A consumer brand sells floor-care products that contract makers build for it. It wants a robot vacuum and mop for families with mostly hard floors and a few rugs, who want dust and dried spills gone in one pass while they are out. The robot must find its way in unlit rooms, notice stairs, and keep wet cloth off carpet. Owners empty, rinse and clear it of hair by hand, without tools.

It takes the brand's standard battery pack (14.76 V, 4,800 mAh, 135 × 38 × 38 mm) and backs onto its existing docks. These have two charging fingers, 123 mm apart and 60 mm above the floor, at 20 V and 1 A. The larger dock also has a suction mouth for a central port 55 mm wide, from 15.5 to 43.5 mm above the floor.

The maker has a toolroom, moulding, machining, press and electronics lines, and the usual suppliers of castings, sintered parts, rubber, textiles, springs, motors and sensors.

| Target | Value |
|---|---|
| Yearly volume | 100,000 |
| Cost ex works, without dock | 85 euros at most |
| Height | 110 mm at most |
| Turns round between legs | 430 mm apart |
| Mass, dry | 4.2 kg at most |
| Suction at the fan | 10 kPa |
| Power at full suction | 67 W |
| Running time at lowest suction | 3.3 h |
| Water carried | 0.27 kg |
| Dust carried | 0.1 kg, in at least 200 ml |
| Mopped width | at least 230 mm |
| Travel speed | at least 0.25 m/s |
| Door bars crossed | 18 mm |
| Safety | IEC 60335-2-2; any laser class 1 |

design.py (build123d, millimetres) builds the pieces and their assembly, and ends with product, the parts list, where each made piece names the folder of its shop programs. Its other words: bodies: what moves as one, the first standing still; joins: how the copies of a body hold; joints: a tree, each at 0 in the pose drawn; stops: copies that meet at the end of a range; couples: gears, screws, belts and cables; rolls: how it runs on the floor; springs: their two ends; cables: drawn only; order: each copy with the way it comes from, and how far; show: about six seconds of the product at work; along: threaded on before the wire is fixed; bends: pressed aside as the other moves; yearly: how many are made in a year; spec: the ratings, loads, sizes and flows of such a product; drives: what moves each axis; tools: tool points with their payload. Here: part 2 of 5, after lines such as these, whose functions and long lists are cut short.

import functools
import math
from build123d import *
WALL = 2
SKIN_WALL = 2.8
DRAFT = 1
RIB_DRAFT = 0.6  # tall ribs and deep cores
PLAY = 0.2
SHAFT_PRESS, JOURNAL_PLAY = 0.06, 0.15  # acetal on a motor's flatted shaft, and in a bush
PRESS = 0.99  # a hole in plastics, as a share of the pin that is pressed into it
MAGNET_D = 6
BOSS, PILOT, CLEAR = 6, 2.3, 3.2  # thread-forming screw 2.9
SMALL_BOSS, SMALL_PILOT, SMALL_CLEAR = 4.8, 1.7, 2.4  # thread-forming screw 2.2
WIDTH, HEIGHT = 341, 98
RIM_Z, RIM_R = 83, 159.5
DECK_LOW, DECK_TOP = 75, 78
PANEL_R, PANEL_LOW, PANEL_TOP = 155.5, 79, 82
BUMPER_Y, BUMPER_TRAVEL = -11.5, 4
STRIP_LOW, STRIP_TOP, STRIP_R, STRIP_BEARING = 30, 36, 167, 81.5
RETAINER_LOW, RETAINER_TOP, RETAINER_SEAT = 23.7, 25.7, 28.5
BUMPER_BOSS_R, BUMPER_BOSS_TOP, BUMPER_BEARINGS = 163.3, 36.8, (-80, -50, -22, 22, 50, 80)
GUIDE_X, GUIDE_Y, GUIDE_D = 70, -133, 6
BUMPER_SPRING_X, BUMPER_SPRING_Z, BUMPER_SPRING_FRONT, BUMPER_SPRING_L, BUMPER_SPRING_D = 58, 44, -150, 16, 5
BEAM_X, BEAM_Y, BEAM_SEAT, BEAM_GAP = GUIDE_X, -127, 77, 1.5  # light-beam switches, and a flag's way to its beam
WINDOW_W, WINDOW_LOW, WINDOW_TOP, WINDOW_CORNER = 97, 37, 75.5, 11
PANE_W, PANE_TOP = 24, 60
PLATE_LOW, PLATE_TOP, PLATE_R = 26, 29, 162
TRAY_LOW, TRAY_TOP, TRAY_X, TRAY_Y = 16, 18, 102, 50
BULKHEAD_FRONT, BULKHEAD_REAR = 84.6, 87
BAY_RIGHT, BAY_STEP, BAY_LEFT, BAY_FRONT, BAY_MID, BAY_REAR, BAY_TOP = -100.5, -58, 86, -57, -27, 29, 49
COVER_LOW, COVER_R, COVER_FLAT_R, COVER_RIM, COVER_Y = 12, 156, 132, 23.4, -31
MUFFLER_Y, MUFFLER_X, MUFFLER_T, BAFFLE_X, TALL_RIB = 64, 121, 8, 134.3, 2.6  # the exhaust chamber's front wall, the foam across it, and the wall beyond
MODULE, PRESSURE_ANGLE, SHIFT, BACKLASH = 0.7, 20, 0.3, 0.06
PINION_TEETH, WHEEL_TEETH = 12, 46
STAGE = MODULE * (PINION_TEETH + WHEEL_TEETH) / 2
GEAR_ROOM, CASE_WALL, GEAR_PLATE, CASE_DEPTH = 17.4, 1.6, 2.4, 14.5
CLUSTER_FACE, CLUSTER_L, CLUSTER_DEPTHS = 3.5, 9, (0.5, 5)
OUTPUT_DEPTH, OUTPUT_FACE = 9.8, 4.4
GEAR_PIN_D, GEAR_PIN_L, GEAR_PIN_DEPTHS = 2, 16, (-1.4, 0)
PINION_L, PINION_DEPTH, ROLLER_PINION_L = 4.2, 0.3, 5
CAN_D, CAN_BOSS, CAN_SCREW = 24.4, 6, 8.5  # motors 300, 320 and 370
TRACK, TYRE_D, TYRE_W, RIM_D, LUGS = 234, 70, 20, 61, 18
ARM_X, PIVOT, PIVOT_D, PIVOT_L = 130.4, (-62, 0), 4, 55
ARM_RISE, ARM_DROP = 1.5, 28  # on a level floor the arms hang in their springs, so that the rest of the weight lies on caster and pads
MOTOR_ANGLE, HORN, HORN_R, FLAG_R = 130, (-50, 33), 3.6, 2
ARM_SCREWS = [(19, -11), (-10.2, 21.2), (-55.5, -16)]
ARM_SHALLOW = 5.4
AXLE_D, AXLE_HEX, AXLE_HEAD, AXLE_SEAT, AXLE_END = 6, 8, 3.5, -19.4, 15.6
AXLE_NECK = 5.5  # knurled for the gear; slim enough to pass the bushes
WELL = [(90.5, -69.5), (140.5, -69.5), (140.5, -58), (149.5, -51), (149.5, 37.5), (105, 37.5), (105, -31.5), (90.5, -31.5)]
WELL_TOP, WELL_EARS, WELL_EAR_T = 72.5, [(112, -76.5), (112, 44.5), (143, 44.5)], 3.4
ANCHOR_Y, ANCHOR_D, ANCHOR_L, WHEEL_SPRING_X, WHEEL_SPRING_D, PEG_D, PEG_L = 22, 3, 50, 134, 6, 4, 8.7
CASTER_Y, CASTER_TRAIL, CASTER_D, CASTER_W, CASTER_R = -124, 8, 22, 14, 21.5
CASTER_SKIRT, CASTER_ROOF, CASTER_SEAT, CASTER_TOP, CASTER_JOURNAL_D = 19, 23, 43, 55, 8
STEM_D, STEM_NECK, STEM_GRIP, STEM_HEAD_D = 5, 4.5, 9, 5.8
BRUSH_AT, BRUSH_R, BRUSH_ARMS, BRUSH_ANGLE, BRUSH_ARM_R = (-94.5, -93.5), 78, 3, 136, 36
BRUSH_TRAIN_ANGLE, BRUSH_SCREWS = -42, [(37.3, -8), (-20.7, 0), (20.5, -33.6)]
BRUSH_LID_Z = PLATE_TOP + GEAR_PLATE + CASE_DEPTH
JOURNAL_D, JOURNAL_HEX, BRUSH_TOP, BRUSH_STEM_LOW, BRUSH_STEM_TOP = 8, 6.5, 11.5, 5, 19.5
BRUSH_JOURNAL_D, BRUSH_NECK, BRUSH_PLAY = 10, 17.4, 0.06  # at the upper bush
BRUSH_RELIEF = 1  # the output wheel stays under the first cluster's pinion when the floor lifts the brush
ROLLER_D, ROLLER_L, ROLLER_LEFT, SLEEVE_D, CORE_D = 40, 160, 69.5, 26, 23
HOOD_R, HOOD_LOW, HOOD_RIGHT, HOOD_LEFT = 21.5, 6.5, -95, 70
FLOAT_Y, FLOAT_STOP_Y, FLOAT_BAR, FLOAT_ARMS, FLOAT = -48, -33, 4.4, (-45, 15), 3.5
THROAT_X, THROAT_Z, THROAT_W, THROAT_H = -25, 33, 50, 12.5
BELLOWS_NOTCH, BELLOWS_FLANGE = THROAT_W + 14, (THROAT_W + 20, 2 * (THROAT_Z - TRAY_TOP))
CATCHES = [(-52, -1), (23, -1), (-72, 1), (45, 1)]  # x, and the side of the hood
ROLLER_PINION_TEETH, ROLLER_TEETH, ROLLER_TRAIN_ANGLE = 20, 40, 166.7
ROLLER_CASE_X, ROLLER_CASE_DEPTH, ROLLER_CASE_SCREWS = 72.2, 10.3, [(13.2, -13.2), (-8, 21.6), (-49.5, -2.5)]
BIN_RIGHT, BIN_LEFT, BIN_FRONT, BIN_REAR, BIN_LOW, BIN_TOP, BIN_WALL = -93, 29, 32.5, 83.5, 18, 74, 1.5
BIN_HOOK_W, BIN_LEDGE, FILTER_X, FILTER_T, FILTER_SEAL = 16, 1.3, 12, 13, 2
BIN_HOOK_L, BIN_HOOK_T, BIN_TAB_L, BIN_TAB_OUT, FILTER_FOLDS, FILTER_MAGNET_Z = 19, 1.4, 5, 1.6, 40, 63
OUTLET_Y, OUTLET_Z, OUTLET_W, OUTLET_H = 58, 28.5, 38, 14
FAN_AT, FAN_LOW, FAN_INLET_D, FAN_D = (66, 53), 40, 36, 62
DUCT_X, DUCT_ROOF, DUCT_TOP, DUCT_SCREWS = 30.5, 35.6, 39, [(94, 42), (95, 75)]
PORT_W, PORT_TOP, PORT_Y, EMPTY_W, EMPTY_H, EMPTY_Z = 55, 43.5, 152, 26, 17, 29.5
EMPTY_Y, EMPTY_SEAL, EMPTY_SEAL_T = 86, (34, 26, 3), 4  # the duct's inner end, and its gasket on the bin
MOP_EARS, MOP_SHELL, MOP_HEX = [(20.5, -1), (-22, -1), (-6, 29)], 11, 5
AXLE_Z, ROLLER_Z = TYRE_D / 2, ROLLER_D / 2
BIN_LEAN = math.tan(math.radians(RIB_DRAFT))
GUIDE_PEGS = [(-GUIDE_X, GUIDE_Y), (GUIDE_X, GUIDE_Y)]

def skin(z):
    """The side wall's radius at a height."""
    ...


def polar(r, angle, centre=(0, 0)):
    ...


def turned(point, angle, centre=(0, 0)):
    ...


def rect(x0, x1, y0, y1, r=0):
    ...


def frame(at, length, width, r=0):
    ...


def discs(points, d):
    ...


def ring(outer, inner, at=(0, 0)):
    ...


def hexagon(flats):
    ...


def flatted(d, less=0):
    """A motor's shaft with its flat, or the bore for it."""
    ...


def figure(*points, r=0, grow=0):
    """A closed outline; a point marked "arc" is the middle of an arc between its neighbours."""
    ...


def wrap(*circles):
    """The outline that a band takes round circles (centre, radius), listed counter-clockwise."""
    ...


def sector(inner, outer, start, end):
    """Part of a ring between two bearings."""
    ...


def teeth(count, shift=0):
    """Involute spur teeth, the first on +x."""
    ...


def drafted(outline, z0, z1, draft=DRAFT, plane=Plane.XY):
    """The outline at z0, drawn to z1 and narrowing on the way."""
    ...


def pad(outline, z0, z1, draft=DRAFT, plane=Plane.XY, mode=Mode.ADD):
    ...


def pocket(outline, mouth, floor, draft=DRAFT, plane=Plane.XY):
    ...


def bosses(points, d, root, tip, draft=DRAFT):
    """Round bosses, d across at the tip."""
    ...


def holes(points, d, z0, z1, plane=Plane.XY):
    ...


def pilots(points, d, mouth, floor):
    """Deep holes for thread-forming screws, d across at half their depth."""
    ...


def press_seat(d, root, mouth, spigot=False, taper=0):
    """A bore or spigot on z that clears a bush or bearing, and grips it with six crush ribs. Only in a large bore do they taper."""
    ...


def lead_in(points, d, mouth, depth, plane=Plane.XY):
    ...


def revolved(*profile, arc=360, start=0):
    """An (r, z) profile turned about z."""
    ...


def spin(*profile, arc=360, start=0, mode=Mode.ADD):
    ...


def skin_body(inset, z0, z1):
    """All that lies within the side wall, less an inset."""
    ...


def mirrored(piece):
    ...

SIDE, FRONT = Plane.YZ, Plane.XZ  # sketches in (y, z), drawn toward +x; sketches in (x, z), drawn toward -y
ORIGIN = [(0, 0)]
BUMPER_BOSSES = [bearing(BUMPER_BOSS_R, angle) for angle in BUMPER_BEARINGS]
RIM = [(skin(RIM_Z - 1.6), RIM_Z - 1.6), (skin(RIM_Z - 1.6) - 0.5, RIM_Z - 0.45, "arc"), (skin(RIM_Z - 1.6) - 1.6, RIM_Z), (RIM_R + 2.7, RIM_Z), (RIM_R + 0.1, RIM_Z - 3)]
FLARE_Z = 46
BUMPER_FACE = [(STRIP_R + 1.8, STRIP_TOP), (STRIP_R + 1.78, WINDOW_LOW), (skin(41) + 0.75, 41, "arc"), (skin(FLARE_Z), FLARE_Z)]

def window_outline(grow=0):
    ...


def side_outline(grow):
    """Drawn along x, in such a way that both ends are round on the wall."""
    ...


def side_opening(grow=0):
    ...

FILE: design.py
def make_bumper():
    inner = lambda z: (skin(z) - SKIN_WALL, z)
    with BuildPart() as bumper:
        spin((STRIP_R - 0.1, STRIP_LOW), (STRIP_R, STRIP_TOP), *BUMPER_FACE, *RIM, (RIM_R, DECK_TOP + 0.5), inner(DECK_TOP + 0.25), inner(FLARE_Z - 2), (STRIP_R - 2.2, STRIP_TOP), (STRIP_R - 1.9, STRIP_LOW), start=90)
        pocket(rect(-WIDTH, WIDTH, BUMPER_Y, WIDTH), STRIP_LOW, RIM_Z, -RIB_DRAFT)
        pocket(window_outline(), 150, WIDTH, 0, FRONT)
        add(side_opening(), mode=Mode.SUBTRACT)
        bosses(BUMPER_BOSSES, SMALL_BOSS, BUMPER_BOSS_TOP, RETAINER_SEAT)
        holes(BUMPER_BOSSES, SMALL_PILOT, RETAINER_SEAT, BUMPER_BOSS_TOP - 1.3)
        # seats for the springs, and flags that break the light beams
        fins = []
        for side in (1, -1):
            fins += drafted(frame((side * BUMPER_SPRING_X, BUMPER_SPRING_Z), BUMPER_SPRING_D + 0.4, 1.6), 160, -BUMPER_SPRING_FRONT, DRAFT, FRONT)
            fins += drafted(frame((side * BUMPER_SPRING_X, BUMPER_SPRING_Z), BUMPER_SPRING_D - 1.6, 1.2), -BUMPER_SPRING_FRONT, -BUMPER_SPRING_FRONT - 4, DRAFT, FRONT)
            fins += drafted(frame((side * BEAM_X, BEAM_SEAT - 6.3), 1.8, 5), 152, -BEAM_Y + BEAM_GAP, DRAFT, FRONT)
        add([fin & skin_body(1, STRIP_TOP, DECK_TOP) for fin in fins])
    return bumper.part


def make_coral_strip():
    with BuildPart() as strip:
        outer = WIDTH / 2
        spin((STRIP_R, STRIP_LOW), (outer, STRIP_LOW), (outer - 0.15, STRIP_TOP - 1.4), (outer - 0.55, STRIP_TOP - 0.4, "arc"), (outer - 1.5, STRIP_TOP), (STRIP_R, STRIP_TOP), arc=2 * STRIP_BEARING, start=-90 - STRIP_BEARING)
        pocket(sector(STRIP_R + 1, STRIP_R + 2.2, 0.4 - STRIP_BEARING, STRIP_BEARING - 0.4), STRIP_LOW, STRIP_LOW + 1.6, 0)
    return strip.part


def make_bumper_retainer():
    edge, lip = RIM_R - 0.5, STRIP_R + 2.4
    with BuildPart() as retainer:
        spin((edge, RETAINER_LOW), (STRIP_R - 1, RETAINER_LOW), (lip - 0.9, RETAINER_TOP, "arc"), (lip, STRIP_LOW - 1.5), (lip, STRIP_LOW), (STRIP_R - 0.7, STRIP_LOW), (STRIP_R - 1.4, RETAINER_TOP), (edge, RETAINER_TOP), start=90)
        # tongue in the strip's groove, and the two ends that close it
        pad(sector(STRIP_R + 1.1, STRIP_R + 2.1, 0.5 - STRIP_BEARING, STRIP_BEARING - 0.5), STRIP_LOW, STRIP_LOW + 1.4, 0)
        for side in (1, -1):
            pad(sector(STRIP_R + 0.1, lip - 0.2, side * (STRIP_BEARING + 0.1), side * 89), STRIP_LOW, STRIP_TOP - 0.05)
        pocket(rect(-WIDTH, WIDTH, BUMPER_Y, WIDTH), RETAINER_LOW, STRIP_TOP, -DRAFT)
        # guide tabs, which run between chassis and bottom cover; their slots let either side go back alone
        for (x, y), side in zip(GUIDE_PEGS, (-1, 1)):
            pad(sector(142, edge + 1, side * 20, side * 35), RETAINER_LOW, RETAINER_TOP, 0)
            r = GUIDE_D / 2 + 0.05
            pocket(rect(x - r - PLAY, x + r + PLAY, y - BUMPER_TRAVEL - r, y + r, 2.5), RETAINER_LOW, RETAINER_TOP, 0)
        bosses(BUMPER_BOSSES, 7, RETAINER_TOP, RETAINER_SEAT)
        pocket(discs(BUMPER_BOSSES, 4.7), RETAINER_LOW, RETAINER_SEAT - WALL)
        holes(BUMPER_BOSSES, SMALL_CLEAR, RETAINER_LOW, RETAINER_SEAT)
    return retainer.part


def wall_layer(outer, inner, z0, z1):
    """A layer of the side wall, between two insets from its face."""
    return revolved((skin(z0) - inner, z0), (skin(z0) - outer, z0), (skin(z1) - outer, z1), (skin(z1) - inner, z1), start=90)


def window_plug():
    """The part of the front window that stands in the bumper's opening."""
    return drafted(window_outline(-0.15), 154, 175, RIB_DRAFT, FRONT)


def make_front_window():
    pane = lambda grow: rect(-PANE_W / 2 - grow, PANE_W / 2 + grow, WINDOW_LOW - 10, PANE_TOP + grow, 3 + grow)
    with BuildPart() as window:
        spin((skin(STRIP_TOP) - SKIN_WALL + 0.6, STRIP_TOP), *BUMPER_FACE, (skin(DECK_TOP), DECK_TOP), (skin(DECK_TOP) - SKIN_WALL, DECK_TOP), (skin(FLARE_Z - 2) - SKIN_WALL, FLARE_Z - 2), start=90)
        add(window_plug(), mode=Mode.INTERSECT)
        # flange behind the bumper's wall
        flange = (window_outline(2) - window_outline(-2.5)) & rect(-WIDTH, WIDTH, FLARE_Z - 1, DECK_TOP - 0.2)
        add(wall_layer(SKIN_WALL, SKIN_WALL + 1.1, STRIP_TOP, DECK_TOP) & drafted(flange, 150, 175, 0, FRONT)[0])
        # the flat, sunk pane of the line laser
        pad(pane(1.4) & rect(-WIDTH, WIDTH, WINDOW_LOW + 0.15, DECK_TOP), 164.6, 162, 0, FRONT)
        pocket(pane(0.8), 170, 164, 8, FRONT)
    return window.part


def make_side_window():
    plug = Solid.make_loft([side_outline(grow).face().outer_wire().moved(SIDE.offset(x).location) for grow, x in ((-0.15, -119), (-0.57, -159))], True)
    with BuildPart() as window:
        add(wall_layer(0, SKIN_WALL, STRIP_TOP, DECK_TOP) & plug)
        add((wall_layer(SKIN_WALL, SKIN_WALL + 1.1, STRIP_TOP, DECK_TOP) & side_opening(2)) - side_opening(-2.5))  # flange
    return window.part


# ---------------------------------------------------------------- Gears
def gear_wheel(count, low, high, hub, shift=-SHIFT, web=2):
    """A toothed rim on a thinner web."""
    pad(teeth(count, shift), low, high, 0)
    sunk = (high - low - web) / 2
    for face, floor in ((low, low + sunk), (high, high - sunk)):
        pocket(ring(MODULE * count - 6, hub), face, floor, 10)


def pinion(bore, length):
    with BuildPart() as gear:
        pad(teeth(PINION_TEETH, SHIFT), 0, length, 0)
        pocket(flatted(bore, SHAFT_PRESS), 0, length, 0)
        lead_in(ORIGIN, bore - SHAFT_PRESS, 0, 0.3)
    return gear.part


def make_motor_pinion():
    return pinion(2, PINION_L)


def make_roller_pinion():
    return pinion(2.3, ROLLER_PINION_L)


def cluster(count, shift):
    with BuildPart() as gear:
        gear_wheel(WHEEL_TEETH, 0, CLUSTER_FACE, MODULE * (count + 2) + 1)
        pad(teeth(count, shift), CLUSTER_FACE, CLUSTER_L, 0)
        if count > PINION_TEETH:
            pocket(ring(MODULE * count - 4.6, 5.4), CLUSTER_L, CLUSTER_FACE - 0.8)
        holes(ORIGIN, GEAR_PIN_D + 0.1, 0, CLUSTER_L)
        lead_in(ORIGIN, GEAR_PIN_D + 0.1, 0, 0.3)
        lead_in(ORIGIN, GEAR_PIN_D + 0.1, CLUSTER_L, -0.3)
    return gear.part


def make_cluster_gear():
    return cluster(PINION_TEETH, SHIFT)


def make_roller_cluster_gear():
    return cluster(ROLLER_PINION_TEETH, 0)


def meshed(at, phase, count, other, other_count):
    """The angle at which the other gear meshes with this one."""
    line = math.degrees(math.atan2(other[1] - at[1], other[0] - at[0]))
    return line + 180 + 180 / other_count - (phase - line) * count / other_count


def train_phases(centres, output):
    """The angles of a train's gears, from the motor's pinion to the output."""
    phases = [output]
    for wheel, driver in zip(centres[::-1], centres[-2::-1]):
        phases.insert(0, meshed(wheel, phases[0], WHEEL_TEETH, driver, PINION_TEETH))
    return phases


def motor_seat(at, angle, screw_hole, thickness=GEAR_PLATE, boss=CAN_BOSS, radius=CAN_SCREW):
    holes([at], boss + 0.1, -thickness, 0)
    holes([polar(radius, angle + turn, at) for turn in (0, 180)], screw_hole, -thickness, 0)


def plate_pin_seats(first, second):
    """On a motor's plate: the seats of the two cluster gears' pins."""
    for at, depth, pin in zip((first, second), CLUSTER_DEPTHS, GEAR_PIN_DEPTHS):
        bosses([at], 4.4, 0, depth - PLAY)
        holes([at], GEAR_PIN_D + 0.05, depth, pin)


def case_pin_seats(first, second):
    for at, depth, pin in zip((first, second), CLUSTER_DEPTHS, GEAR_PIN_DEPTHS):
        bosses([at], 4.4, CASE_DEPTH, depth + CLUSTER_L + PLAY)
        pocket(discs([at], GEAR_PIN_D + 0.03), pin + GEAR_PIN_L, depth + CLUSTER_L, -RIB_DRAFT)


# ---------------------------------------------------------------- Drive wheels; the arm's pieces are drawn for the left side, with z outward
ARM_SECOND, ARM_FIRST = (-STAGE, 0), (-2 * STAGE, 0)
ARM_MOTOR = polar(STAGE, MOTOR_ANGLE, ARM_FIRST)
ARM_TRAIN = [ARM_MOTOR, ARM_FIRST, ARM_SECOND, (0, 0)]
ARM_BOSS_H, MOTOR_ROOM, BUSH_L, BUSH_SPAN = 5, 12.4, 6, 16
WELL_LEAN = math.tan(math.radians(DRAFT))
FLAG = turned((WELL[0][1] + (AXLE_Z + HORN[1] - PLATE_TOP) * WELL_LEAN + FLAG_R, HORN[1]), -ARM_RISE, PIVOT)  # its tip ends the rise, at the housing's front wall
WELL_LEAD_X, WELL_LEAD = 103, (6, 5)
DROP_SWITCH = (ARM_X - GEAR_PLATE / 2, HORN[0] - 7.2)  # the flag leaves its beam at a drop of 19
HORN_DOWN = turned(HORN, -ARM_DROP, PIVOT)


def arm_outline(grow):
    return wrap((ARM_FIRST, GEAR_ROOM + grow), ((0, 0), GEAR_ROOM + grow)) + wrap((ARM_FIRST, GEAR_ROOM + grow), (ARM_MOTOR, MOTOR_ROOM + grow))


def arm_face():
    return arm_outline(CASE_WALL) + discs(ARM_SCREWS, 8.6) + wrap((PIVOT, 4.6), (polar(14, 180, ARM_FIRST), 8))


def make_left_gear_plate():
    sleeve = WELL[0][0] + 0.3 - ARM_X
    with BuildPart() as plate:
        horn = wrap((HORN, HORN_R), (polar(10, 70, ARM_MOTOR), HORN_R + 1)) + wrap((FLAG, FLAG_R), (ARM_MOTOR, 9), (HORN, FLAG_R))
        pad(arm_face() + horn, 0, -GEAR_PLATE, 0)
        bosses(ORIGIN, 13.6, -GEAR_PLATE, -BUSH_SPAN)
        pocket(discs(ORIGIN, 8.6), 0, -BUSH_SPAN)
        for mouth, way in ((0, -1), (-BUSH_SPAN, 1)):
            press_seat(10, mouth + way * BUSH_L, mouth)
        bosses([PIVOT], 7.6, -GEAR_PLATE, sleeve, RIB_DRAFT)
        holes([PIVOT], PIVOT_D + PLAY, sleeve, 0)
        pocket(discs([PIVOT], 5.4), 0, sleeve + 5, RIB_DRAFT)
        motor_seat(ARM_MOTOR, MOTOR_ANGLE + 90, 2.8)
        plate_pin_seats(ARM_FIRST, ARM_SECOND)
        bosses(ARM_SCREWS, SMALL_BOSS, 0, ARM_BOSS_H)
        holes(ARM_SCREWS, SMALL_PILOT, ARM_BOSS_H, -1.2)
        bosses([HORN], PEG_D, 0, PEG_L, 0.5)  # the spring hooks on here
    return plate.part


def make_left_gear_case():
    shallow, deep = ARM_SHALLOW + 1.6, CASE_DEPTH + 1.8
    deep_room = lambda grow: wrap((ARM_SECOND, GEAR_ROOM + grow), ((0, 0), GEAR_ROOM + grow)) + wrap((ARM_FIRST, 6 + grow), (ARM_SECOND, 9 + grow))
    with BuildPart() as case:
        pad(arm_face(), 0, shallow)
        pad(deep_room(CASE_WALL - 0.3), shallow, deep)
        bosses([ARM_SECOND], 4.6, deep, deep + 0.8)
        bosses(ORIGIN, 9, deep, deep + 0.8)
        bosses([PIVOT], 7.4, shallow, WELL[1][0] - 0.3 - ARM_X)
        pocket(arm_outline(0), 0, ARM_SHALLOW)
        pocket(deep_room(-0.2), ARM_SHALLOW, CASE_DEPTH)
        case_pin_seats(ARM_FIRST, ARM_SECOND)
        holes(ORIGIN, AXLE_NECK + 2 * PLAY, CASE_DEPTH, AXLE_END + 0.4)
        holes([PIVOT], PIVOT_D + PLAY, 0, deep)
        pocket(discs(ARM_SCREWS, SMALL_BOSS + 0.4), 0, ARM_BOSS_H)
        holes(ARM_SCREWS, SMALL_CLEAR, 0, shallow)
    return case.part


def well_notch(side=1):
    """Open at the foot, so that the leads are laid in with their plug on."""
    return drafted(frame((side * WELL_LEAD_X, WELL[0][1] - 1), WELL_LEAD[0], 4), PLATE_TOP, PLATE_TOP + WELL_LEAD[1], 3)


def make_left_wheel_housing():
    roof = WELL_TOP + WALL
    with BuildPart() as housing:
        pad(figure(*WELL, grow=WALL, r=3), PLATE_TOP, roof)
        for x, y in WELL_EARS:
            wall = WELL[0][1] if y < 0 else WELL[4][1]
            pad(wrap(((x, y), 3.6), ((x, wall), 4)), PLATE_TOP, PLATE_TOP + WELL_EAR_T)
        pocket(figure(*WELL, r=1.2), PLATE_TOP, WELL_TOP)
        holes(WELL_EARS, CLEAR, PLATE_TOP, roof)
        # the rib that ends the drop
        stop = HORN_DOWN[0] + HORN_R - (WELL_TOP - AXLE_Z - HORN_DOWN[1]) * WELL_LEAN
        pad(rect(ARM_X - GEAR_PLATE - 0.2, ARM_X + 0.2, stop, stop + 9), WELL_TOP, AXLE_Z + HORN_DOWN[1] - 2.5)
        # the rib that keeps the spring on its peg
        keeper = ARM_X + PEG_L + 0.3
        pad(rect(keeper, keeper + WALL, WELL[2][1] - 0.7, HORN_DOWN[0] + 5), WELL_TOP, AXLE_Z + HORN_DOWN[1] - 3, RIB_DRAFT)
        holes([(PIVOT[0], AXLE_Z + PIVOT[1])], PIVOT_D, 0, WIDTH, SIDE)
        holes([(ANCHOR_Y, AXLE_Z + HORN[1])], ANCHOR_D, 0, WIDTH, SIDE)
        pocket(frame(DROP_SWITCH, 9.8, 6.2), WELL_TOP, roof, 0)
        pocket(rect(WHEEL_SPRING_X - 4, WHEEL_SPRING_X + 4, ANCHOR_Y - 22, ANCHOR_Y + 6, 2), WELL_TOP, roof, 0)  # a hook draws the spring's eye to the anchor pin through this
        add(well_notch(), mode=Mode.SUBTRACT)
    return housing.part


def make_right_gear_plate():
    return mirrored(make_left_gear_plate())


def make_right_gear_case():
    return mirrored(make_left_gear_case())


def make_right_wheel_housing():
    return mirrored(make_left_wheel_housing())


def make_wheel_gear():
    with BuildPart() as gear:
        gear_wheel(WHEEL_TEETH, 0, OUTPUT_FACE, 12, web=2.4)
        holes(ORIGIN, AXLE_NECK * PRESS, 0, OUTPUT_FACE)
        lead_in(ORIGIN, AXLE_NECK * PRESS, 0, 0.3)
    return gear.part


WHEEL_Z = TRACK / 2 - ARM_X  # the wheel's middle, from the arm's plate


@functools.cache
def make_wheel_hub():
    half, seat = TYRE_W / 2, AXLE_SEAT - WHEEL_Z
    with BuildPart() as hub:
        # the rim is widest in the middle, which keys the tyre
        spin((0, -half + 0.5), (RIM_D / 2 - 0.5, -half + 0.5), (RIM_D / 2, 0), (RIM_D / 2 - 0.5, half - 0.5), (RIM_D / 2 - 2.4, half - 0.5), (RIM_D / 2 - 2.8, -half + 2.7), (7, -half + 2.7), (6.9, seat + 3.2), (0, seat + 3.2))
        for k in range(6):
            pad(rect(6.5, RIM_D / 2 - 2, -0.8, 0.8).rotate(Axis.Z, 60 * k), -half + 2.7, seat + 2.6)
        pocket(hexagon(AXLE_HEX + 0.1), -half + 0.5, seat, 0)
        holes(ORIGIN, AXLE_D * PRESS, -half, half)
    return hub.part


def make_tyre():
    half, groove, pitch = TYRE_W / 2, TYRE_D / 2 - 2, 360 / LUGS
    with BuildPart() as tyre:
        flank = [(RIM_D / 2 - 0.5, half - 0.5), (RIM_D / 2 + 0.5, half), (TYRE_D / 2 - 1, half), (TYRE_D / 2 - 0.1, half - 1.5)]
        spin((RIM_D / 2, 0), *flank, (TYRE_D / 2, 0), *[(r, -z) for r, z in reversed(flank)], start=pitch / 4)
        for side, phase in ((1, 0), (-1, pitch / 2)):  # two rows of staggered lugs
            gap = drafted(rect(groove, TYRE_D / 2 + 2, -2.4, 2.4), side * half, side, 2)[0]
            add([gap.rotate(Axis.Z, phase + pitch * k) for k in range(LUGS)], mode=Mode.SUBTRACT)
    return tyre.part


CLIP_GROOVE, CLIP_T, CLIP_Z = 5, 0.7, 0.1  # DIN 6799

AXLE_TIP = [(AXLE_D / 2, OUTPUT_DEPTH - 0.2), (AXLE_NECK / 2, OUTPUT_DEPTH + 0.2), (AXLE_NECK / 2, AXLE_END - 0.5), (AXLE_NECK / 2 - 0.4, AXLE_END), (0, AXLE_END)]


def make_wheel_axle():
    r = AXLE_D / 2
    with BuildPart() as axle:
        spin((0, AXLE_SEAT), (r, AXLE_SEAT), (r, CLIP_Z), (CLIP_GROOVE / 2, CLIP_Z), (CLIP_GROOVE / 2, CLIP_Z + CLIP_T + 0.05), (r, CLIP_Z + CLIP_T + 0.05), *AXLE_TIP)
        pad(hexagon(AXLE_HEX), AXLE_SEAT, AXLE_SEAT - AXLE_HEAD, 0)
    return axle.part


def coil(outer, wire, length):
    with BuildPart() as spring:
        pad(ring(outer, outer - 2 * wire), 0, length, 0)
    return spring.part


WHEEL_SPRING_WIRE, LIGHT_WIRE, LATCH_WIRE, LATCH_SPRING_D = 0.8, 0.4, 0.6, 8.4
HOOK_FRONT, HOOK_REAR = HORN[0] - (PEG_D + WHEEL_SPRING_WIRE) / 2, ANCHOR_Y + (ANCHOR_D + WHEEL_SPRING_WIRE) / 2
WHEEL_SPRING_L = HOOK_REAR - HOOK_FRONT


def make_wheel_spring():
    """An eye at each end takes the peg and the anchor pin."""
    eye = (WHEEL_SPRING_D - WHEEL_SPRING_WIRE) / 2
    with BuildPart() as spring:
        add(coil(WHEEL_SPRING_D, WHEEL_SPRING_WIRE, WHEEL_SPRING_L))
        holes([(0, eye), (0, WHEEL_SPRING_L - eye)], WHEEL_SPRING_D - 2 * WHEEL_SPRING_WIRE - 0.02, -WHEEL_SPRING_D, WHEEL_SPRING_D, FRONT)
    return spring.part


def make_bumper_spring():
    return coil(BUMPER_SPRING_D, LIGHT_WIRE, BUMPER_SPRING_L)


# ---------------------------------------------------------------- Caster
CASTER_PIN, CASTER_PIN_D = (CASTER_TRAIL, CASTER_D / 2), 3


def make_caster_fork():
    top, low, foot = CASTER_ROOF + 1.8, CASTER_SKIRT, 4.5  # the skirt ends above the bottom cover's ramp, and the cheeks are skids that lead a step down to the wheel
    with BuildPart() as fork:
        spin((0, CASTER_ROOF), (CASTER_R - 6, CASTER_ROOF), (CASTER_R - 3.2, CASTER_ROOF - 1.2, "arc"), (CASTER_R - 2, low), (CASTER_R - 0.2, low), (CASTER_R - 1.9, top - 1.7, "arc"), (CASTER_R - 6, top), (0, top), start=-90)
        inside = revolved((0, foot), (CASTER_TRAIL + 8, foot), (CASTER_R - 1.3, low - 5), (CASTER_R - 1, low), (CASTER_R - 2.5, CASTER_ROOF - 0.7), (CASTER_R - 5.5, CASTER_ROOF + 0.5), (0, CASTER_ROOF + 0.5), start=-90)
        for side in (1, -1):
            cheek = drafted(rect(side * (CASTER_W / 2 + 0.1), side * (CASTER_W / 2 + 2.8), -CASTER_R, CASTER_R), CASTER_ROOF + 0.4, foot, RIB_DRAFT)[0]
            add(cheek & inside & drafted(figure((-CASTER_R, top), (-CASTER_R, low), (2 - CASTER_R, low), (-1, foot), (CASTER_R, foot), (CASTER_R, top)), -CASTER_R, CASTER_R, 0, SIDE)[0])
        bosses(ORIGIN, CASTER_JOURNAL_D, top, CASTER_SEAT, RIB_DRAFT)
        pocket(discs(ORIGIN, STEM_NECK + 0.5), CASTER_ROOF, CASTER_SEAT - STEM_GRIP, RIB_DRAFT)
        holes(ORIGIN, STEM_NECK * PRESS, CASTER_ROOF, CASTER_SEAT)
        lead_in(ORIGIN, STEM_NECK * PRESS, CASTER_SEAT, -0.4)
        holes([CASTER_PIN], CASTER_PIN_D, -CASTER_R, CASTER_R, SIDE)
    return fork.part


def make_caster_wheel():
    half, r = CASTER_W / 2, CASTER_D / 2
    with BuildPart() as wheel:
        spin((1.6, -half), (3.2, -half), (3.4, -1), (r - 3.4, -1), (r - 3.2, -half + 0.5), (r - 1.6, -half + 0.5), (r, 0, "arc"), (r - 1.6, half - 0.5), (r - 3.2, half - 0.5), (r - 3.4, 1), (3.4, 1), (3.2, half), (1.6, half))
    return wheel.part


STEM_STEP = CASTER_SEAT - CASTER_TOP - PLAY  # below it the stem is knurled, and still passes its socket
STEM_LOW, STEM_HEAD = STEM_STEP - STEM_GRIP, 2
STEM_PROFILE = [(0, STEM_LOW), (STEM_NECK / 2 - 0.3, STEM_LOW), (STEM_NECK / 2, STEM_LOW + 0.5), (STEM_NECK / 2, STEM_STEP - 0.3), (STEM_D / 2, STEM_STEP + 0.1), (STEM_D / 2, 0),
                (STEM_HEAD_D / 2, 0.4), (STEM_HEAD_D / 2, 0.9), (STEM_D / 2 - 0.2, STEM_HEAD), (0, STEM_HEAD)]  # the head's cones spread the fingers both ways


def make_caster_stem():
    with BuildPart() as stem:
        spin(*STEM_PROFILE)
    return stem.part


# ---------------------------------------------------------------- Side brush; its gearbox is drawn with z down from the lid, so y is turned over
BRUSH_SECOND, BRUSH_FIRST = polar(STAGE, -BRUSH_TRAIN_ANGLE), polar(STAGE, -BRUSH_TRAIN_ANGLE - 60)
BRUSH_TRAIN = [(0, 0), BRUSH_FIRST, BRUSH_SECOND, (0, 0)]
BRUSH_EARS = [(x, -y) for x, y in BRUSH_SCREWS]
BRUSH_MOTOR_ANGLE = 30 - BRUSH_TRAIN_ANGLE
BRUSH_NOSE, BRUSH_BUSHES = BRUSH_LID_Z - COVER_LOW, (5, 4)  # a bush close under the gear, and one in the nose


def brush_outline(grow):
    return wrap(*[(at, GEAR_ROOM + grow) for at in BRUSH_TRAIN[:3]])


def make_brush_case():
    floor = CASE_DEPTH + GEAR_PLATE
    with BuildPart() as case:
        pad(brush_outline(CASE_WALL) + discs(BRUSH_EARS, 5.4), 0, floor, RIB_DRAFT)
        upper, lower = CASE_DEPTH + BRUSH_BUSHES[0], BRUSH_NOSE - BRUSH_BUSHES[1]
        bosses(ORIGIN, BRUSH_NECK, floor, upper + 1.6)
        bosses(ORIGIN, 15.4, upper + 1.6, BRUSH_NOSE, 0.7)
        pocket(brush_outline(0), 0, CASE_DEPTH, RIB_DRAFT)
        case_pin_seats(BRUSH_FIRST, BRUSH_SECOND)
        press_seat(14, upper, CASE_DEPTH)
        press_seat(12, lower, BRUSH_NOSE)
        pocket(discs(ORIGIN, BRUSH_JOURNAL_D + 1), upper, lower)
        pilots(BRUSH_EARS, SMALL_PILOT, 0, 7.8)
        pilots(BRUSH_EARS, SMALL_PILOT, floor, floor - 7.2)
    return case.part


def make_brush_lid():
    with BuildPart() as lid:
        pad(brush_outline(CASE_WALL) + discs(BRUSH_EARS, 5.4), 0, -GEAR_PLATE, 0)
        pad(brush_outline(-0.15) - brush_outline(-1.2) - discs([BRUSH_FIRST], 2 * GEAR_ROOM + 6), 0, 1.2, 0)  # locating lip
        motor_seat((0, 0), BRUSH_MOTOR_ANGLE, 2.2)
        plate_pin_seats(BRUSH_FIRST, BRUSH_SECOND)
        holes(BRUSH_EARS, SMALL_CLEAR, 0, -GEAR_PLATE)
    return lid.part


def make_brush_gear():
    """A magnet above the hexagonal socket holds the side brush's stem."""
    end, ledge = (BRUSH_LID_Z - OUTPUT_DEPTH - z for z in (BRUSH_TOP, BRUSH_STEM_TOP))
    with BuildPart() as gear:
        upper, lower = CASE_DEPTH + BRUSH_BUSHES[0] - OUTPUT_DEPTH, end - BRUSH_BUSHES[1] - 0.7
        gear_wheel(WHEEL_TEETH, BRUSH_RELIEF, OUTPUT_FACE, BRUSH_JOURNAL_D + 3)  # the hub's face lies on the upper bush
        pad(discs(ORIGIN, BRUSH_JOURNAL_D - BRUSH_PLAY), OUTPUT_FACE, upper, RIB_DRAFT)
        bosses(ORIGIN, JOURNAL_D + 0.3, upper, lower, 3)
        pad(discs(ORIGIN, JOURNAL_D - BRUSH_PLAY), lower, end, RIB_DRAFT)
        pocket(hexagon(MOP_HEX + JOURNAL_PLAY), ledge, end, -RIB_DRAFT)
        lead_in(ORIGIN, MOP_HEX + 0.7, end, -0.4)
        holes(ORIGIN, MAGNET_D - 0.1, ledge - MAGNET_H, ledge)
        pocket(discs(ORIGIN, MAGNET_D + 0.6), 0, ledge - MAGNET_H, RIB_DRAFT)
    return gear.part


def make_brush_stem():
    with BuildPart() as stem:
        pad(hexagon(MOP_HEX), 0, BRUSH_STEM_TOP - BRUSH_STEM_LOW, 0)
    return stem.part


@functools.cache
def make_bristle_tuft():
    """A flat bundle of nylon bristles that fans out toward the floor."""
    with BuildPart() as tuft:
        pad(figure((BRUSH_ARM_R - 7, -1.6), (BRUSH_ARM_R + 14, -2.2), (BRUSH_R - 0.5, -6), (BRUSH_R, 0, "arc"), (BRUSH_R - 0.5, 6), (BRUSH_ARM_R + 14, 2.2), (BRUSH_ARM_R - 7, 1.6)), 0, 10, 0)
        pad(figure((BRUSH_ARM_R - 8, 5.3), (BRUSH_ARM_R + 1, 4.1), (BRUSH_R - 8, 0), (BRUSH_R + 1, 0), (BRUSH_R + 1, 0.8), (BRUSH_R - 8, 1.4), (BRUSH_ARM_R + 1, 5.9), (BRUSH_ARM_R - 8, 7.1)), -10, 10, 0, FRONT, Mode.INTERSECT)
    return tuft.part


def make_side_brush():
    top, hub = BRUSH_TOP, BRUSH_TOP - 0.3
    with BuildPart() as brush:
        spin((0, 3.4), (5.5, 3.4), (9.5, 5.2, "arc"), (12, 8.4), (12, top), (10, top), (9.6, 8.6), (6.6, 7.4), (6.2, hub), (0, hub), start=60)
        for k in range(BRUSH_ARMS):
            arm = drafted(figure((10.5, 7), (BRUSH_ARM_R, 3.2), (BRUSH_ARM_R, 7.2), (10.5, 10.6)), -2.8, 2.8, 0, FRONT)[0]
            add((arm - make_bristle_tuft()).rotate(Axis.Z, 360 * k / BRUSH_ARMS))
        pocket(hexagon(MOP_HEX), hub, BRUSH_STEM_LOW, 0)
    return brush.part


# ---------------------------------------------------------------- Roller head; gearbox and roller are drawn with z along +x
ROLLER_CLUSTER = polar(MODULE * (ROLLER_PINION_TEETH + ROLLER_TEETH) / 2, ROLLER_TRAIN_ANGLE)
ROLLER_MOTOR = polar(STAGE, ROLLER_TRAIN_ANGLE, ROLLER_CLUSTER)
HOOD_OUT, HOOD_BOX_TOP = HOOD_R + WALL, ROLLER_Z + HOOD_R + WALL
CATCH_W, LEDGE, GUARD_LOW, GUARD_MOUTH = 9, 1.3, HOOD_LOW - WALL, 16
HOOK_Y, BARB_Z, BARB, SKID_Y = HOOD_OUT + LEDGE + 0.1, ROLLER_Z - 0.05, 0.8, COVER_Y + 0.9
ROLLER_CASE_FLOOR = ROLLER_CASE_X - HOOD_LEFT
ROLLER_FACE, ROLLER_PIN_D, ROLLER_PIN_L, ROLLER_PIN_LOW = 5.5, 3, 12, 0.2


def hood_section(r, foot):
    return figure((-foot, HOOD_LOW), (foot, HOOD_LOW), (r, ROLLER_Z), (0, ROLLER_Z + r, "arc"), (-r, ROLLER_Z))


def throat_outline():
    return frame((THROAT_X, THROAT_Z), THROAT_W, THROAT_H, 3)


def make_roller_hood():
    throat = lambda grow: rect(THROAT_X - THROAT_W / 2 - 2.5 - grow, THROAT_X + THROAT_W / 2 + 2.5 + grow, 0, HOOD_R + grow)
    with BuildPart() as hood:
        pad(hood_section(HOOD_OUT, HOOD_OUT - 0.2), HOOD_RIGHT, HOOD_LEFT, 0, SIDE)
        pad(throat(WALL), ROLLER_Z, HOOD_BOX_TOP + 0.2, RIB_DRAFT)
        # two arms carry the pivot bar and the stop bar
        for x in FLOAT_ARMS:
            for edge in (3.2, -3.2):
                pad(rect(x - 1.5, x + 1.5, FLOAT_Y - 3.2, -HOOD_R - 1), ROLLER_Z, ROLLER_Z + edge)
            # a skid under each arm lifts the head onto a step
            skid = figure((-HOOD_OUT + 1, ROLLER_Z), (SKID_Y, ROLLER_Z), (SKID_Y + 0.2, COVER_LOW - 1), (-HOOK_Y - 1.6, HOOD_LOW + 0.2), (-HOOD_OUT + 1, HOOD_LOW + 0.2))
            add(drafted(skid, x - 2, x + 2, 0, SIDE)[0] & drafted(frame((x, 0), 2.4, WIDTH), ROLLER_Z, HOOD_LOW)[0])
        pad(discs([(FLOAT_Y, ROLLER_Z), (FLOAT_STOP_Y, ROLLER_Z)], FLOAT_BAR), *FLOAT_ARMS, 0, SIDE)
        for x, side in CATCHES:  # ledges for the guard's catches
            pad(frame((x, side * HOOD_OUT), CATCH_W, 2 * LEDGE), ROLLER_Z, ROLLER_Z - 2.5, 12)
        for x, side in CATCHES[:2]:  # cheeks that keep the guard from sliding along
            for edge in (1, -1):
                pad(frame((x + edge * (CATCH_W / 2 + 0.3), side * HOOD_OUT), 1.6, 5.8), ROLLER_Z, ROLLER_Z - 8)
        pocket(hood_section(HOOD_R, HOOD_R + 0.2), HOOD_RIGHT, HOOD_LEFT, 0, SIDE)
        pocket(throat(0), ROLLER_Z, ROLLER_Z + HOOD_R + 0.2, RIB_DRAFT)
        pocket(throat_outline(), -HOOD_R + 2, -HOOD_OUT - 1, 0, FRONT)
    return hood.part


def roller_case_outline(grow):
    return wrap((ROLLER_CLUSTER, GEAR_ROOM + grow), ((0, 0), 15.4 + grow)) + wrap((ROLLER_CLUSTER, GEAR_ROOM + grow), (ROLLER_MOTOR, 11.6 + grow))


def make_roller_gear_case():
    end_wall = hood_section(HOOD_OUT, HOOD_OUT).moved(Location((0, -ROLLER_Z)))
    with BuildPart() as case:
        body = roller_case_outline(CASE_WALL) + discs(ROLLER_CASE_SCREWS, 5.4)
        pad(body + end_wall, 0, -ROLLER_CASE_FLOOR, 0)
        pad(body, 0, ROLLER_CASE_DEPTH)
        pocket(roller_case_outline(0), ROLLER_CASE_DEPTH, 0)
        # a rib enters the hood and locates it for the weld
        pad(sector(HOOD_R - 1.1, HOOD_R - 0.1, 100, 260), -ROLLER_CASE_FLOOR, -ROLLER_CASE_FLOOR - 1, 0)
        bosses(ORIGIN, 15, -ROLLER_CASE_FLOOR, -4)
        press_seat(12, -4, 0)
        motor_seat(ROLLER_MOTOR, ROLLER_TRAIN_ANGLE + 90, 2.8, ROLLER_CASE_FLOOR, 10, 8)
        bosses([ROLLER_CLUSTER], 4.6, 0, 0.4)
        holes([ROLLER_CLUSTER], GEAR_PIN_D + 0.05, 0.4, -1.5)
        pilots(ROLLER_CASE_SCREWS, SMALL_PILOT, ROLLER_CASE_DEPTH, -0.6)
    return case.part


def make_roller_gear_cover():
    with BuildPart() as cover:
        pad(roller_case_outline(CASE_WALL - 0.2) + discs(ROLLER_CASE_SCREWS, 5), 0, WALL, 0)
        bosses([ROLLER_CLUSTER], 4.6, 0, -0.5)
        bosses([ROLLER_CLUSTER], 4.6, WALL, WALL + 1)
        holes([ROLLER_CLUSTER], GEAR_PIN_D + 0.05, -0.5, WALL + 0.2)
        # the roller gear's thrust post; the pin in it is the gear's second bearing
        bosses(ORIGIN, 6, 0, ROLLER_FACE + PLAY - ROLLER_CASE_DEPTH)
        bosses(ORIGIN, 6, WALL, WALL + 1)
        holes(ORIGIN, ROLLER_PIN_D * PRESS, -ROLLER_CASE_DEPTH, ROLLER_PIN_LOW + ROLLER_PIN_L - ROLLER_CASE_DEPTH)
        holes(ROLLER_CASE_SCREWS, SMALL_CLEAR, 0, WALL)
        pocket(discs(ROLLER_CASE_SCREWS, 5.6), 1, WALL, 0)
    return cover.part


ROLLER_HEX_L = 5


def make_roller_gear():
    with BuildPart() as gear:
        gear_wheel(ROLLER_TEETH, 0.3, ROLLER_FACE, JOURNAL_D + 1, 0, 2.2)
        pad(discs(ORIGIN, JOURNAL_D - JOURNAL_PLAY), 0.3, -4.3, 0)
        pad(hexagon(JOURNAL_HEX), -4.3, -4.3 - ROLLER_HEX_L, 2)
        holes(ORIGIN, ROLLER_PIN_D + 0.1, ROLLER_FACE, ROLLER_PIN_LOW - 0.3)
        lead_in(ORIGIN, ROLLER_PIN_D + 0.1, ROLLER_FACE, -0.3)
        pocket(discs(ORIGIN, ROLLER_PIN_D - 0.1), ROLLER_PIN_LOW - 0.3, -4.3 - ROLLER_HEX_L)
    return gear.part


CORE_TAPER = ROLLER_L * math.tan(math.radians(0.55))


@functools.cache
def make_roller_core():
    """z runs from the idle end to the driven end."""
    r, end, web = CORE_D / 2, ROLLER_L, ROLLER_L - 1.8
    with BuildPart() as core:
        spin((8.9, 0), (r, 0), (r - CORE_TAPER, end), (8.1, end), (8, web), (0, web), (0, web - 7.6), (5.4, web - 7.6), (5.5, web - 2), (8.8 - CORE_TAPER, web - 2), (8.8, 6))
        press_seat(19, 6, 0)
        pocket(hexagon(JOURNAL_HEX + 0.15), web, web - 5.6, RIB_DRAFT)
        lead_in(ORIGIN, JOURNAL_HEX + 0.6, web, -0.5)
    return core.part


BRISTLE_T, BRISTLE_ROOT, BLADE_T, BLADE_TWIST = 2, 12.5, 1.6, 26
BRISTLE_BACK = [(BRISTLE_T / 2 + 0.35, BRISTLE_ROOT), (BRISTLE_T / 2 + 0.35, BRISTLE_ROOT + 1), (BRISTLE_T / 2, BRISTLE_ROOT + 1.35), (BRISTLE_T / 2, 15.2)]  # half of the strip's fused back


def make_roller_blades():
    r, start, middle, end = SLEEVE_D / 2, 1, ROLLER_L / 2, ROLLER_L - 1.5
    core_r = lambda z: CORE_D / 2 - CORE_TAPER * z / ROLLER_L
    with BuildPart() as sleeve:
        spin((core_r(start), start), (r, start), (r, end), (core_r(end), end), start=45)
        # four blades, each a shallow V that leads hair to the gap in the middle
        for k in range(4):
            for outer, inner in ((start, middle - 1.5), (end, middle + 1.5)):
                sections = [rect(r - 0.6, ROLLER_D / 2 - 0.05, -BLADE_T / 2, BLADE_T / 2).face().rotate(Axis.Z, 45 + 90 * k + BLADE_TWIST * (t - 0.5)).moved(Location((0, 0, outer + (inner - outer) * t))) for t in (0, 0.5, 1)]
                add(Solid.make_loft([s.outer_wire() for s in sections]))
        for side in (1, -1):  # seats of the bristle rows
            pad(rect(-2.6, 2.6, side * (r - 0.8), side * (r + 2)), start, end, 0)
            pocket(figure(*[(x, side * y) for x, y in BRISTLE_BACK], *[(-x, side * y) for x, y in reversed(BRISTLE_BACK)]), start + 2, end - 2, 0)
    return sleeve.part


def make_bristle_row():
    with BuildPart() as row:
        half = BRISTLE_BACK + [(1.6, ROLLER_D / 2 - 0.1)]
        pad(figure(*half, *[(-x, y) for x, y in reversed(half)]), 3, ROLLER_L - 3.5, 0)
    return row.part


def make_roller_cap():
    """Closes the hood's idle end, and carries the bearing."""
    with BuildPart() as cap:
        pad(hood_section(HOOD_R - PLAY, HOOD_R - PLAY).moved(Location((0, -ROLLER_Z))), -0.6, -0.6 - WALL, 0)
        pad(discs(ORIGIN, 8.4), -0.6, 0, 0)
        press_seat(6, 0, 6, spigot=True)
        pocket(discs(ORIGIN, 3), -0.6 - WALL, 6)
    return cap.part


def barb_windows():
    """Under each catch's barb, down through the guard."""
    outline = lambda side: figure(*[(side * y, z) for y, z in ((HOOK_Y - 1.4, 0), (HOOK_Y + 0.15, 0), (HOOK_Y + 0.15, HOOD_LOW), (HOOK_Y, BARB_Z), (HOOK_Y - BARB, BARB_Z + BARB), (HOOK_Y - 1.1, BARB_Z + BARB))])
    return [drafted(outline(side), x - CATCH_W / 2, x + CATCH_W / 2, 0, SIDE)[0] for x, side in CATCHES]


def make_roller_guard():
    arm, mouth = HOOK_Y, GUARD_MOUTH
    with BuildPart() as guard:
        edge = arm + 1.6
        pad(figure((-edge, HOOD_LOW), (-edge, HOOD_LOW - 0.8), (-edge + 5, GUARD_LOW), (edge - 2, GUARD_LOW), (edge, HOOD_LOW - 0.8), (edge, HOOD_LOW)), HOOD_RIGHT, HOOD_LEFT - 0.2, 0, SIDE)
        pocket(rect(ROLLER_LEFT - ROLLER_L + 0.4, ROLLER_LEFT - 1, -mouth, mouth, 1.2), HOOD_LOW, GUARD_LOW, -RIB_DRAFT)
        pad(rect(ROLLER_LEFT - ROLLER_L + 3, ROLLER_LEFT - 3, mouth + 0.03, mouth + 1.6), GUARD_LOW, GUARD_LOW - 1.8, RIB_DRAFT)  # backs the lip
        # the rib at the idle end keeps the roller on its hexagon; two more locate the guard in the hood
        pad(rect(HOOD_RIGHT + 0.05, ROLLER_LEFT - ROLLER_L - 1.1 - WALL, -18, 18), HOOD_LOW, ROLLER_Z - 4, RIB_DRAFT)
        for side in (1, -1):
            pad(rect(HOOD_RIGHT + 6, HOOD_LEFT - 4, side * (HOOD_R - 1.2), side * HOOD_R), HOOD_LOW, HOOD_LOW + 2, 0)
        for x, side in CATCHES:  # the barbs slope back at 45 degrees: a pull of 15 N at one end takes the guard off
            hook = [(arm + 0.15, HOOD_LOW), (edge, HOOD_LOW), (edge - 0.2, ROLLER_Z + 3.6), (arm + 0.4, ROLLER_Z + 3.6), (arm - BARB, ROLLER_Z + 1.2), (arm - BARB, BARB_Z + BARB), (arm, BARB_Z)]
            add(drafted(figure(*[(side * y, z) for y, z in hook]), x - CATCH_W, x + CATCH_W, 0, SIDE)[0] & drafted(frame((x, side * arm), CATCH_W - 1, 8), HOOD_LOW, ROLLER_Z + 4, RIB_DRAFT)[0])
        add(barb_windows(), mode=Mode.SUBTRACT)
    return guard.part


LIP_L, LIP_H, LIP_R, RUBBER_T = ROLLER_L - 8, 5.6, 0.8, 1


def make_guard_lip():
    with BuildPart() as lip:
        pad(frame((0, 0), LIP_L, LIP_H, LIP_R), 0, RUBBER_T, 0)
    return lip.part


BELLOWS_L, FOLD, BELLOWS_T = BIN_FRONT - HOOD_OUT + 1, 3, 0.8
BELLOWS_SEAT, FOLDS = BAY_REAR + WALL + PLAY - HOOD_OUT, (2.7, 5.9)  # from the hood: the rear flange, and the middle of each fold


def boot(*sections):
    """The throat's outline, widened at each step along z."""
    return Solid.make_loft([frame((0, 0), THROAT_W + 2 * grow, THROAT_H + 2 * grow, 3 + grow).face().outer_wire().moved(Location((0, 0, z))) for z, grow in sections], True)


def folded(wall, end):
    """The bellows' inside, or with its wall the outside."""
    fold = [(-0.5 - wall, wall), (-0.35 - wall, wall + FOLD), (0.35 + wall, wall + FOLD), (0.5 + wall, wall)]
    return boot((0, wall), *[(middle + z, grow) for middle in FOLDS for z, grow in fold], (end, wall))


def bellows_bore(end=BELLOWS_L):
    return folded(0, end)


def make_bellows():
    """z runs from the hood's throat to the bin; 40 Shore A. The rear flange is trapped between tray, bay wall and top shell, and its bead lies still on the bin:
    only the two folds follow the head, and they spring back to where the roller meets a hard floor."""
    with BuildPart() as bellows:
        add(folded(BELLOWS_T, BELLOWS_SEAT))
        pad(frame((0, 0), THROAT_W + 7, THROAT_H + 7, 4), 0, 0.9, 0)
        pad(frame((0, 0), *BELLOWS_FLANGE, 3), BELLOWS_SEAT, BELLOWS_SEAT + 1.2, 0)
        add(boot((BELLOWS_SEAT + 1.2, 2.6), (BELLOWS_L, 1.2)))
        add(bellows_bore(), mode=Mode.SUBTRACT)
    return bellows.part


# ---------------------------------------------------------------- Bin and fan
LID_GASKET_T, LID_GASKET_W = 3, 4  # squeezed to 2
BIN_LID_LOW, BIN_LID_TOP = BIN_TOP + 2, BIN_TOP + 3.6
BIN_CATCH_Z = BIN_LID_LOW - BIN_HOOK_L
FLAP, FLAP_X, FLAP_Z, FLAP_SEAT = (EMPTY_W - 4, EMPTY_H, 2), -1, EMPTY_Z + 1, RUBBER_T + PLAY
BIN_AT, BIN_SIZE = ((BIN_RIGHT + BIN_LEFT) / 2, (BIN_FRONT + BIN_REAR) / 2), (BIN_LEFT - BIN_RIGHT, BIN_REAR - BIN_FRONT, 3)
BIN_ENDS = [(BIN_RIGHT, -1), (BIN_LEFT, 1)]
LID_GASKET_HOLE = (FILTER_X + 3 - BIN_RIGHT - LID_GASKET_W, BIN_SIZE[1] - 2 * LID_GASKET_W, 1)
LID_GASKET_SHIFT = BIN_RIGHT + LID_GASKET_W + LID_GASKET_HOLE[0] / 2 - BIN_AT[0]


def bin_outline(inset):
    return rect(BIN_RIGHT + inset, BIN_LEFT - inset, BIN_FRONT + inset, BIN_REAR - inset, max(3 - inset, 0.8))


FLAP_PLANE = Plane((FLAP_X, BIN_REAR - (BIN_TOP - FLAP_Z) * BIN_LEAN - FLAP_SEAT, FLAP_Z), (1, 0, 0), (0, 1, -BIN_LEAN))


def bin_openings():
    """In front, the inlet; behind, the emptying port and the flap's seat; on the left, the outlet."""
    seat = drafted(frame((FLAP_X, FLAP_Z), FLAP[0] + 0.6, FLAP[1] + 0.6, 2), -BIN_REAR + 3, -WIDTH, 0, FRONT)[0] & drafted(frame((0, 0), WIDTH, WIDTH), 0, WIDTH, 0, FLAP_PLANE)[0]
    port = drafted(frame((FLAP_X, EMPTY_Z), FLAP[0] - 4, FLAP[1] - 5, 2), -BIN_REAR + 4, -WIDTH, 0, FRONT)[0]
    return drafted(throat_outline(), -BIN_FRONT - 2.6, 0, 0, FRONT), [seat + port], drafted(frame((OUTLET_Y, OUTLET_Z), OUTLET_W, OUTLET_H, 2), BIN_LEFT - 2.6, WIDTH, 0, SIDE)


def make_bin():
    floor = BIN_LOW + BIN_WALL
    with BuildPart() as box:
        pad(bin_outline(0), BIN_TOP, BIN_LOW, RIB_DRAFT)
        chamfer(box.edges().group_by(Axis.Z)[0], 1.2)  # leads it past its seals
        for x, side in BIN_ENDS:  # a ledge for each of the lid's hooks, between two cheeks
            pad(rect(x - side, x + side * BIN_LEDGE, BIN_AT[1] - BIN_HOOK_W / 2 - 1, BIN_AT[1] + BIN_HOOK_W / 2 + 1), BIN_TOP, BIN_CATCH_Z, RIB_DRAFT)
            for edge in (1, -1):
                pad(frame((x + side, BIN_AT[1] + edge * (BIN_HOOK_W / 2 + 0.8)), 3.4, 1.2), BIN_TOP, BIN_TOP - 3)
        pocket(bin_outline(BIN_WALL), BIN_TOP, floor, RIB_DRAFT)
        pad(rect(FLAP_X - FLAP[0] / 2 - 2, FILTER_X - 0.1, BIN_REAR - 3.2, BIN_REAR - 1.2), floor, FLAP_Z + FLAP[1] / 2 + 2, RIB_DRAFT)  # backs the flap's seat
        # a riser behind the inlet keeps the dust from falling back
        riser = lambda grow: rect(THROAT_X - THROAT_W / 2 - 1 - grow, THROAT_X + THROAT_W / 2 + 1 + grow, BIN_FRONT + 1.2, BIN_FRONT + 13 + grow)
        pad(riser(2.1) - riser(0), floor, 50, RIB_DRAFT)
        for x0, x1 in ((FILTER_X - 2.1, FILTER_X - 0.1), (FILTER_X + FILTER_T + 0.1, BIN_LEFT - 1)):  # guides of the filter
            for y in (BIN_FRONT + 3.2, BIN_REAR - 3.2):
                pad(rect(x0, x1, y - 2.2, y + 2.2), floor, BIN_TOP - 22, RIB_DRAFT)
        for openings in bin_openings():
            add(openings, mode=Mode.SUBTRACT)
    return box.part


BIN_ARM, BIN_BARB_Z = BIN_LEDGE + 0.1, BIN_CATCH_Z - 0.05  # a hook's inner face, from the bin's end


def hook_section(x, side, *points):
    """An outline of (way out from the bin's end, height), drawn right across."""
    return drafted(figure(*[(x + side * out, z) for out, z in points]), 0, -WIDTH, 0, FRONT)[0]


def hook_width(x, width):
    return drafted(frame((x, BIN_AT[1]), 12, width), BIN_LID_LOW, BIN_CATCH_Z - BIN_TAB_L, RIB_DRAFT)[0]


def bin_hook_windows():
    """Over each hook's barb, up through the lid; they lie outside the gasket."""
    points = (0.1, BIN_LID_TOP + 1), (BIN_ARM + 0.2, BIN_LID_TOP + 1), (BIN_ARM + 0.2, BIN_LID_LOW), (BIN_ARM, BIN_BARB_Z), (0.3, BIN_BARB_Z)
    return [drafted(figure(*[(x + side * out, z) for out, z in points]), -BIN_AT[1] - 4, -BIN_AT[1] + 4, 0, FRONT)[0] for x, side in BIN_ENDS]


def make_bin_lid():
    """Each long hook ends in a tab that a finger tip lifts, with 3 N."""
    tip, outer, well = BIN_CATCH_Z - BIN_TAB_L, BIN_ARM + BIN_HOOK_T, BIN_LID_LOW - 7
    lip = lambda inset: bin_outline(LID_GASKET_W + PLAY + inset) & rect(-WIDTH, FILTER_X - 0.5 - inset, 0, WIDTH)
    with BuildPart() as lid:
        pad(bin_outline(0) + frame(BIN_AT, BIN_SIZE[0] + 2 * outer, BIN_HOOK_W), BIN_LID_LOW, BIN_LID_TOP, 0)
        pad(lip(0) - lip(1.3), BIN_LID_LOW, BIN_LID_LOW - 6, RIB_DRAFT)  # stiffens it against the gasket
        # a grip between two finger wells
        pad(frame(BIN_AT, 27, 33, 4.5), BIN_LID_LOW, well)
        pad(frame(BIN_AT, 60, 2.4, 1), BIN_LID_TOP, PANEL_LOW - 0.4, 2)
        for side in (1, -1):
            pocket(frame((BIN_AT[0], BIN_AT[1] + side * 8.15), 24, 13.7, 3), BIN_LID_TOP, well + 1.5)
        for x, side in BIN_ENDS:
            hook = (BIN_ARM + 0.2, BIN_LID_LOW), (outer, BIN_LID_LOW), (outer + 0.2, BIN_BARB_Z), (outer + BIN_TAB_OUT, tip), (BIN_ARM + BIN_TAB_OUT, tip), (BIN_ARM, BIN_BARB_Z)
            barb = (BIN_ARM + 0.9, BIN_BARB_Z), (BIN_ARM + 1.2, BIN_BARB_Z - 3), (BIN_ARM - BARB, BIN_BARB_Z - 0.6), (BIN_ARM - BARB, BIN_BARB_Z)
            add([hook_section(x, side, *hook) & hook_width(x, BIN_HOOK_W), hook_section(x, side, *barb) & hook_width(x, 8)])
        add(bin_hook_windows(), mode=Mode.SUBTRACT)
    return lid.part


def make_bin_gasket():
    """Lies on the bin's rim and across the top of the filter."""
    with BuildPart() as gasket:
        pad(frame((0, 0), *BIN_SIZE) - frame((LID_GASKET_SHIFT, 0), *LID_GASKET_HOLE), 0, LID_GASKET_T, 0)
    return gasket.part


def make_emptying_flap():
    """Lies sunk in the bin's wall, bonded along its upper edge only; the fan's suction holds it shut, and the dock's swings it into the wider duct."""
    with BuildPart() as flap:
        pad(frame((0, 0), *FLAP), 0, RUBBER_T, 0)
    return flap.part


GASKET, GASKET_HOLE, GASKET_T = (OUTLET_W + 8, OUTLET_H + 6.4, 3), (OUTLET_W, OUTLET_H, 2), 3
EMPTY_SEAL_HOLE = (EMPTY_W, EMPTY_H + 1, 2)
MUFFLER, FAN_PAD, FAN_PAD_T = (BULKHEAD_FRONT - MUFFLER_Y + 0.4, DECK_LOW - TRAY_TOP + 1, 1), (34, 16), 3


def make_outlet_gasket():
    with BuildPart() as gasket:
        pad(frame((0, 0), *GASKET) - frame((0, 0), *GASKET_HOLE), 0, GASKET_T, 0)
    return gasket.part


def make_emptying_gasket():
    """On the duct's inner end, round the flap; the bin squeezes it by a quarter."""
    with BuildPart() as gasket:
        pad(frame((0, 0), *EMPTY_SEAL) - frame((0, 0), *EMPTY_SEAL_HOLE), 0, EMPTY_SEAL_T, 0)
    return gasket.part

def make_fan_duct():
    room = lambda grow: wrap((FAN_AT, FAN_INLET_D / 2 - 1 + grow), ((DUCT_X + 10, OUTLET_Y + 14), 5 + grow), ((DUCT_X + 10, OUTLET_Y - 14), 5 + grow)) + rect(DUCT_X + 0.5 + (not grow) * -2, DUCT_X + 10, OUTLET_Y - 19 - grow, OUTLET_Y + 19 + grow)
    with BuildPart() as duct:
        pad(room(WALL), TRAY_TOP, DUCT_TOP)
        pad(rect(DUCT_X, DUCT_X + 2.6, BIN_FRONT, BIN_REAR), TRAY_TOP, BAY_TOP + WALL, RIB_DRAFT)  # faces the bin's gasket
        pad(discs([FAN_AT], FAN_INLET_D + 7.4), TRAY_TOP, FAN_LOW + 5)
        for at in DUCT_SCREWS:
            pad(wrap((at, 5.2), (polar(20, math.degrees(math.atan2(at[1] - FAN_AT[1], at[0] - FAN_AT[0])), FAN_AT), 5.2)), TRAY_TOP, PLATE_LOW + WALL)
        pocket(room(0), TRAY_TOP, DUCT_ROOF)
        pocket(discs([FAN_AT], FAN_INLET_D + 3), TRAY_TOP, DUCT_TOP - WALL - 0.2)
        pocket(discs([FAN_AT], FAN_INLET_D + 3.1), FAN_LOW + 5, FAN_LOW - 1.5)
        holes([FAN_AT], FAN_INLET_D - 6, TRAY_TOP, FAN_LOW)
        for k in (-1.5, -0.5, 0.5, 1.5):  # a grille keeps fingers from the impeller while the bin is out
            pad(frame((DUCT_X + 5.5, OUTLET_Y + k * OUTLET_W / 5), 5, 1.5), DUCT_ROOF, TRAY_TOP + PLAY, RIB_DRAFT)
        for at in DUCT_SCREWS:
            pocket(wrap((at, 3.5), (polar(26.6, math.degrees(math.atan2(at[1] - FAN_AT[1], at[0] - FAN_AT[0])), FAN_AT), 3.5)), TRAY_TOP, PLATE_LOW)
        holes(DUCT_SCREWS, CLEAR, PLATE_LOW, PLATE_TOP)
    return duct.part


def make_fan_seat():
    r = FAN_INLET_D / 2
    with BuildPart() as seat:
        spin((r - 3, -1.5), (r + 1.5, -1.5), (r + 1.6, 5), (r + 3.4, 5), (r + 3.4, 6.2), (r + 0.5, 6.2), (r - 0.5, 5), (r - 0.5, 0), (r - 3, 0))
    return seat.part
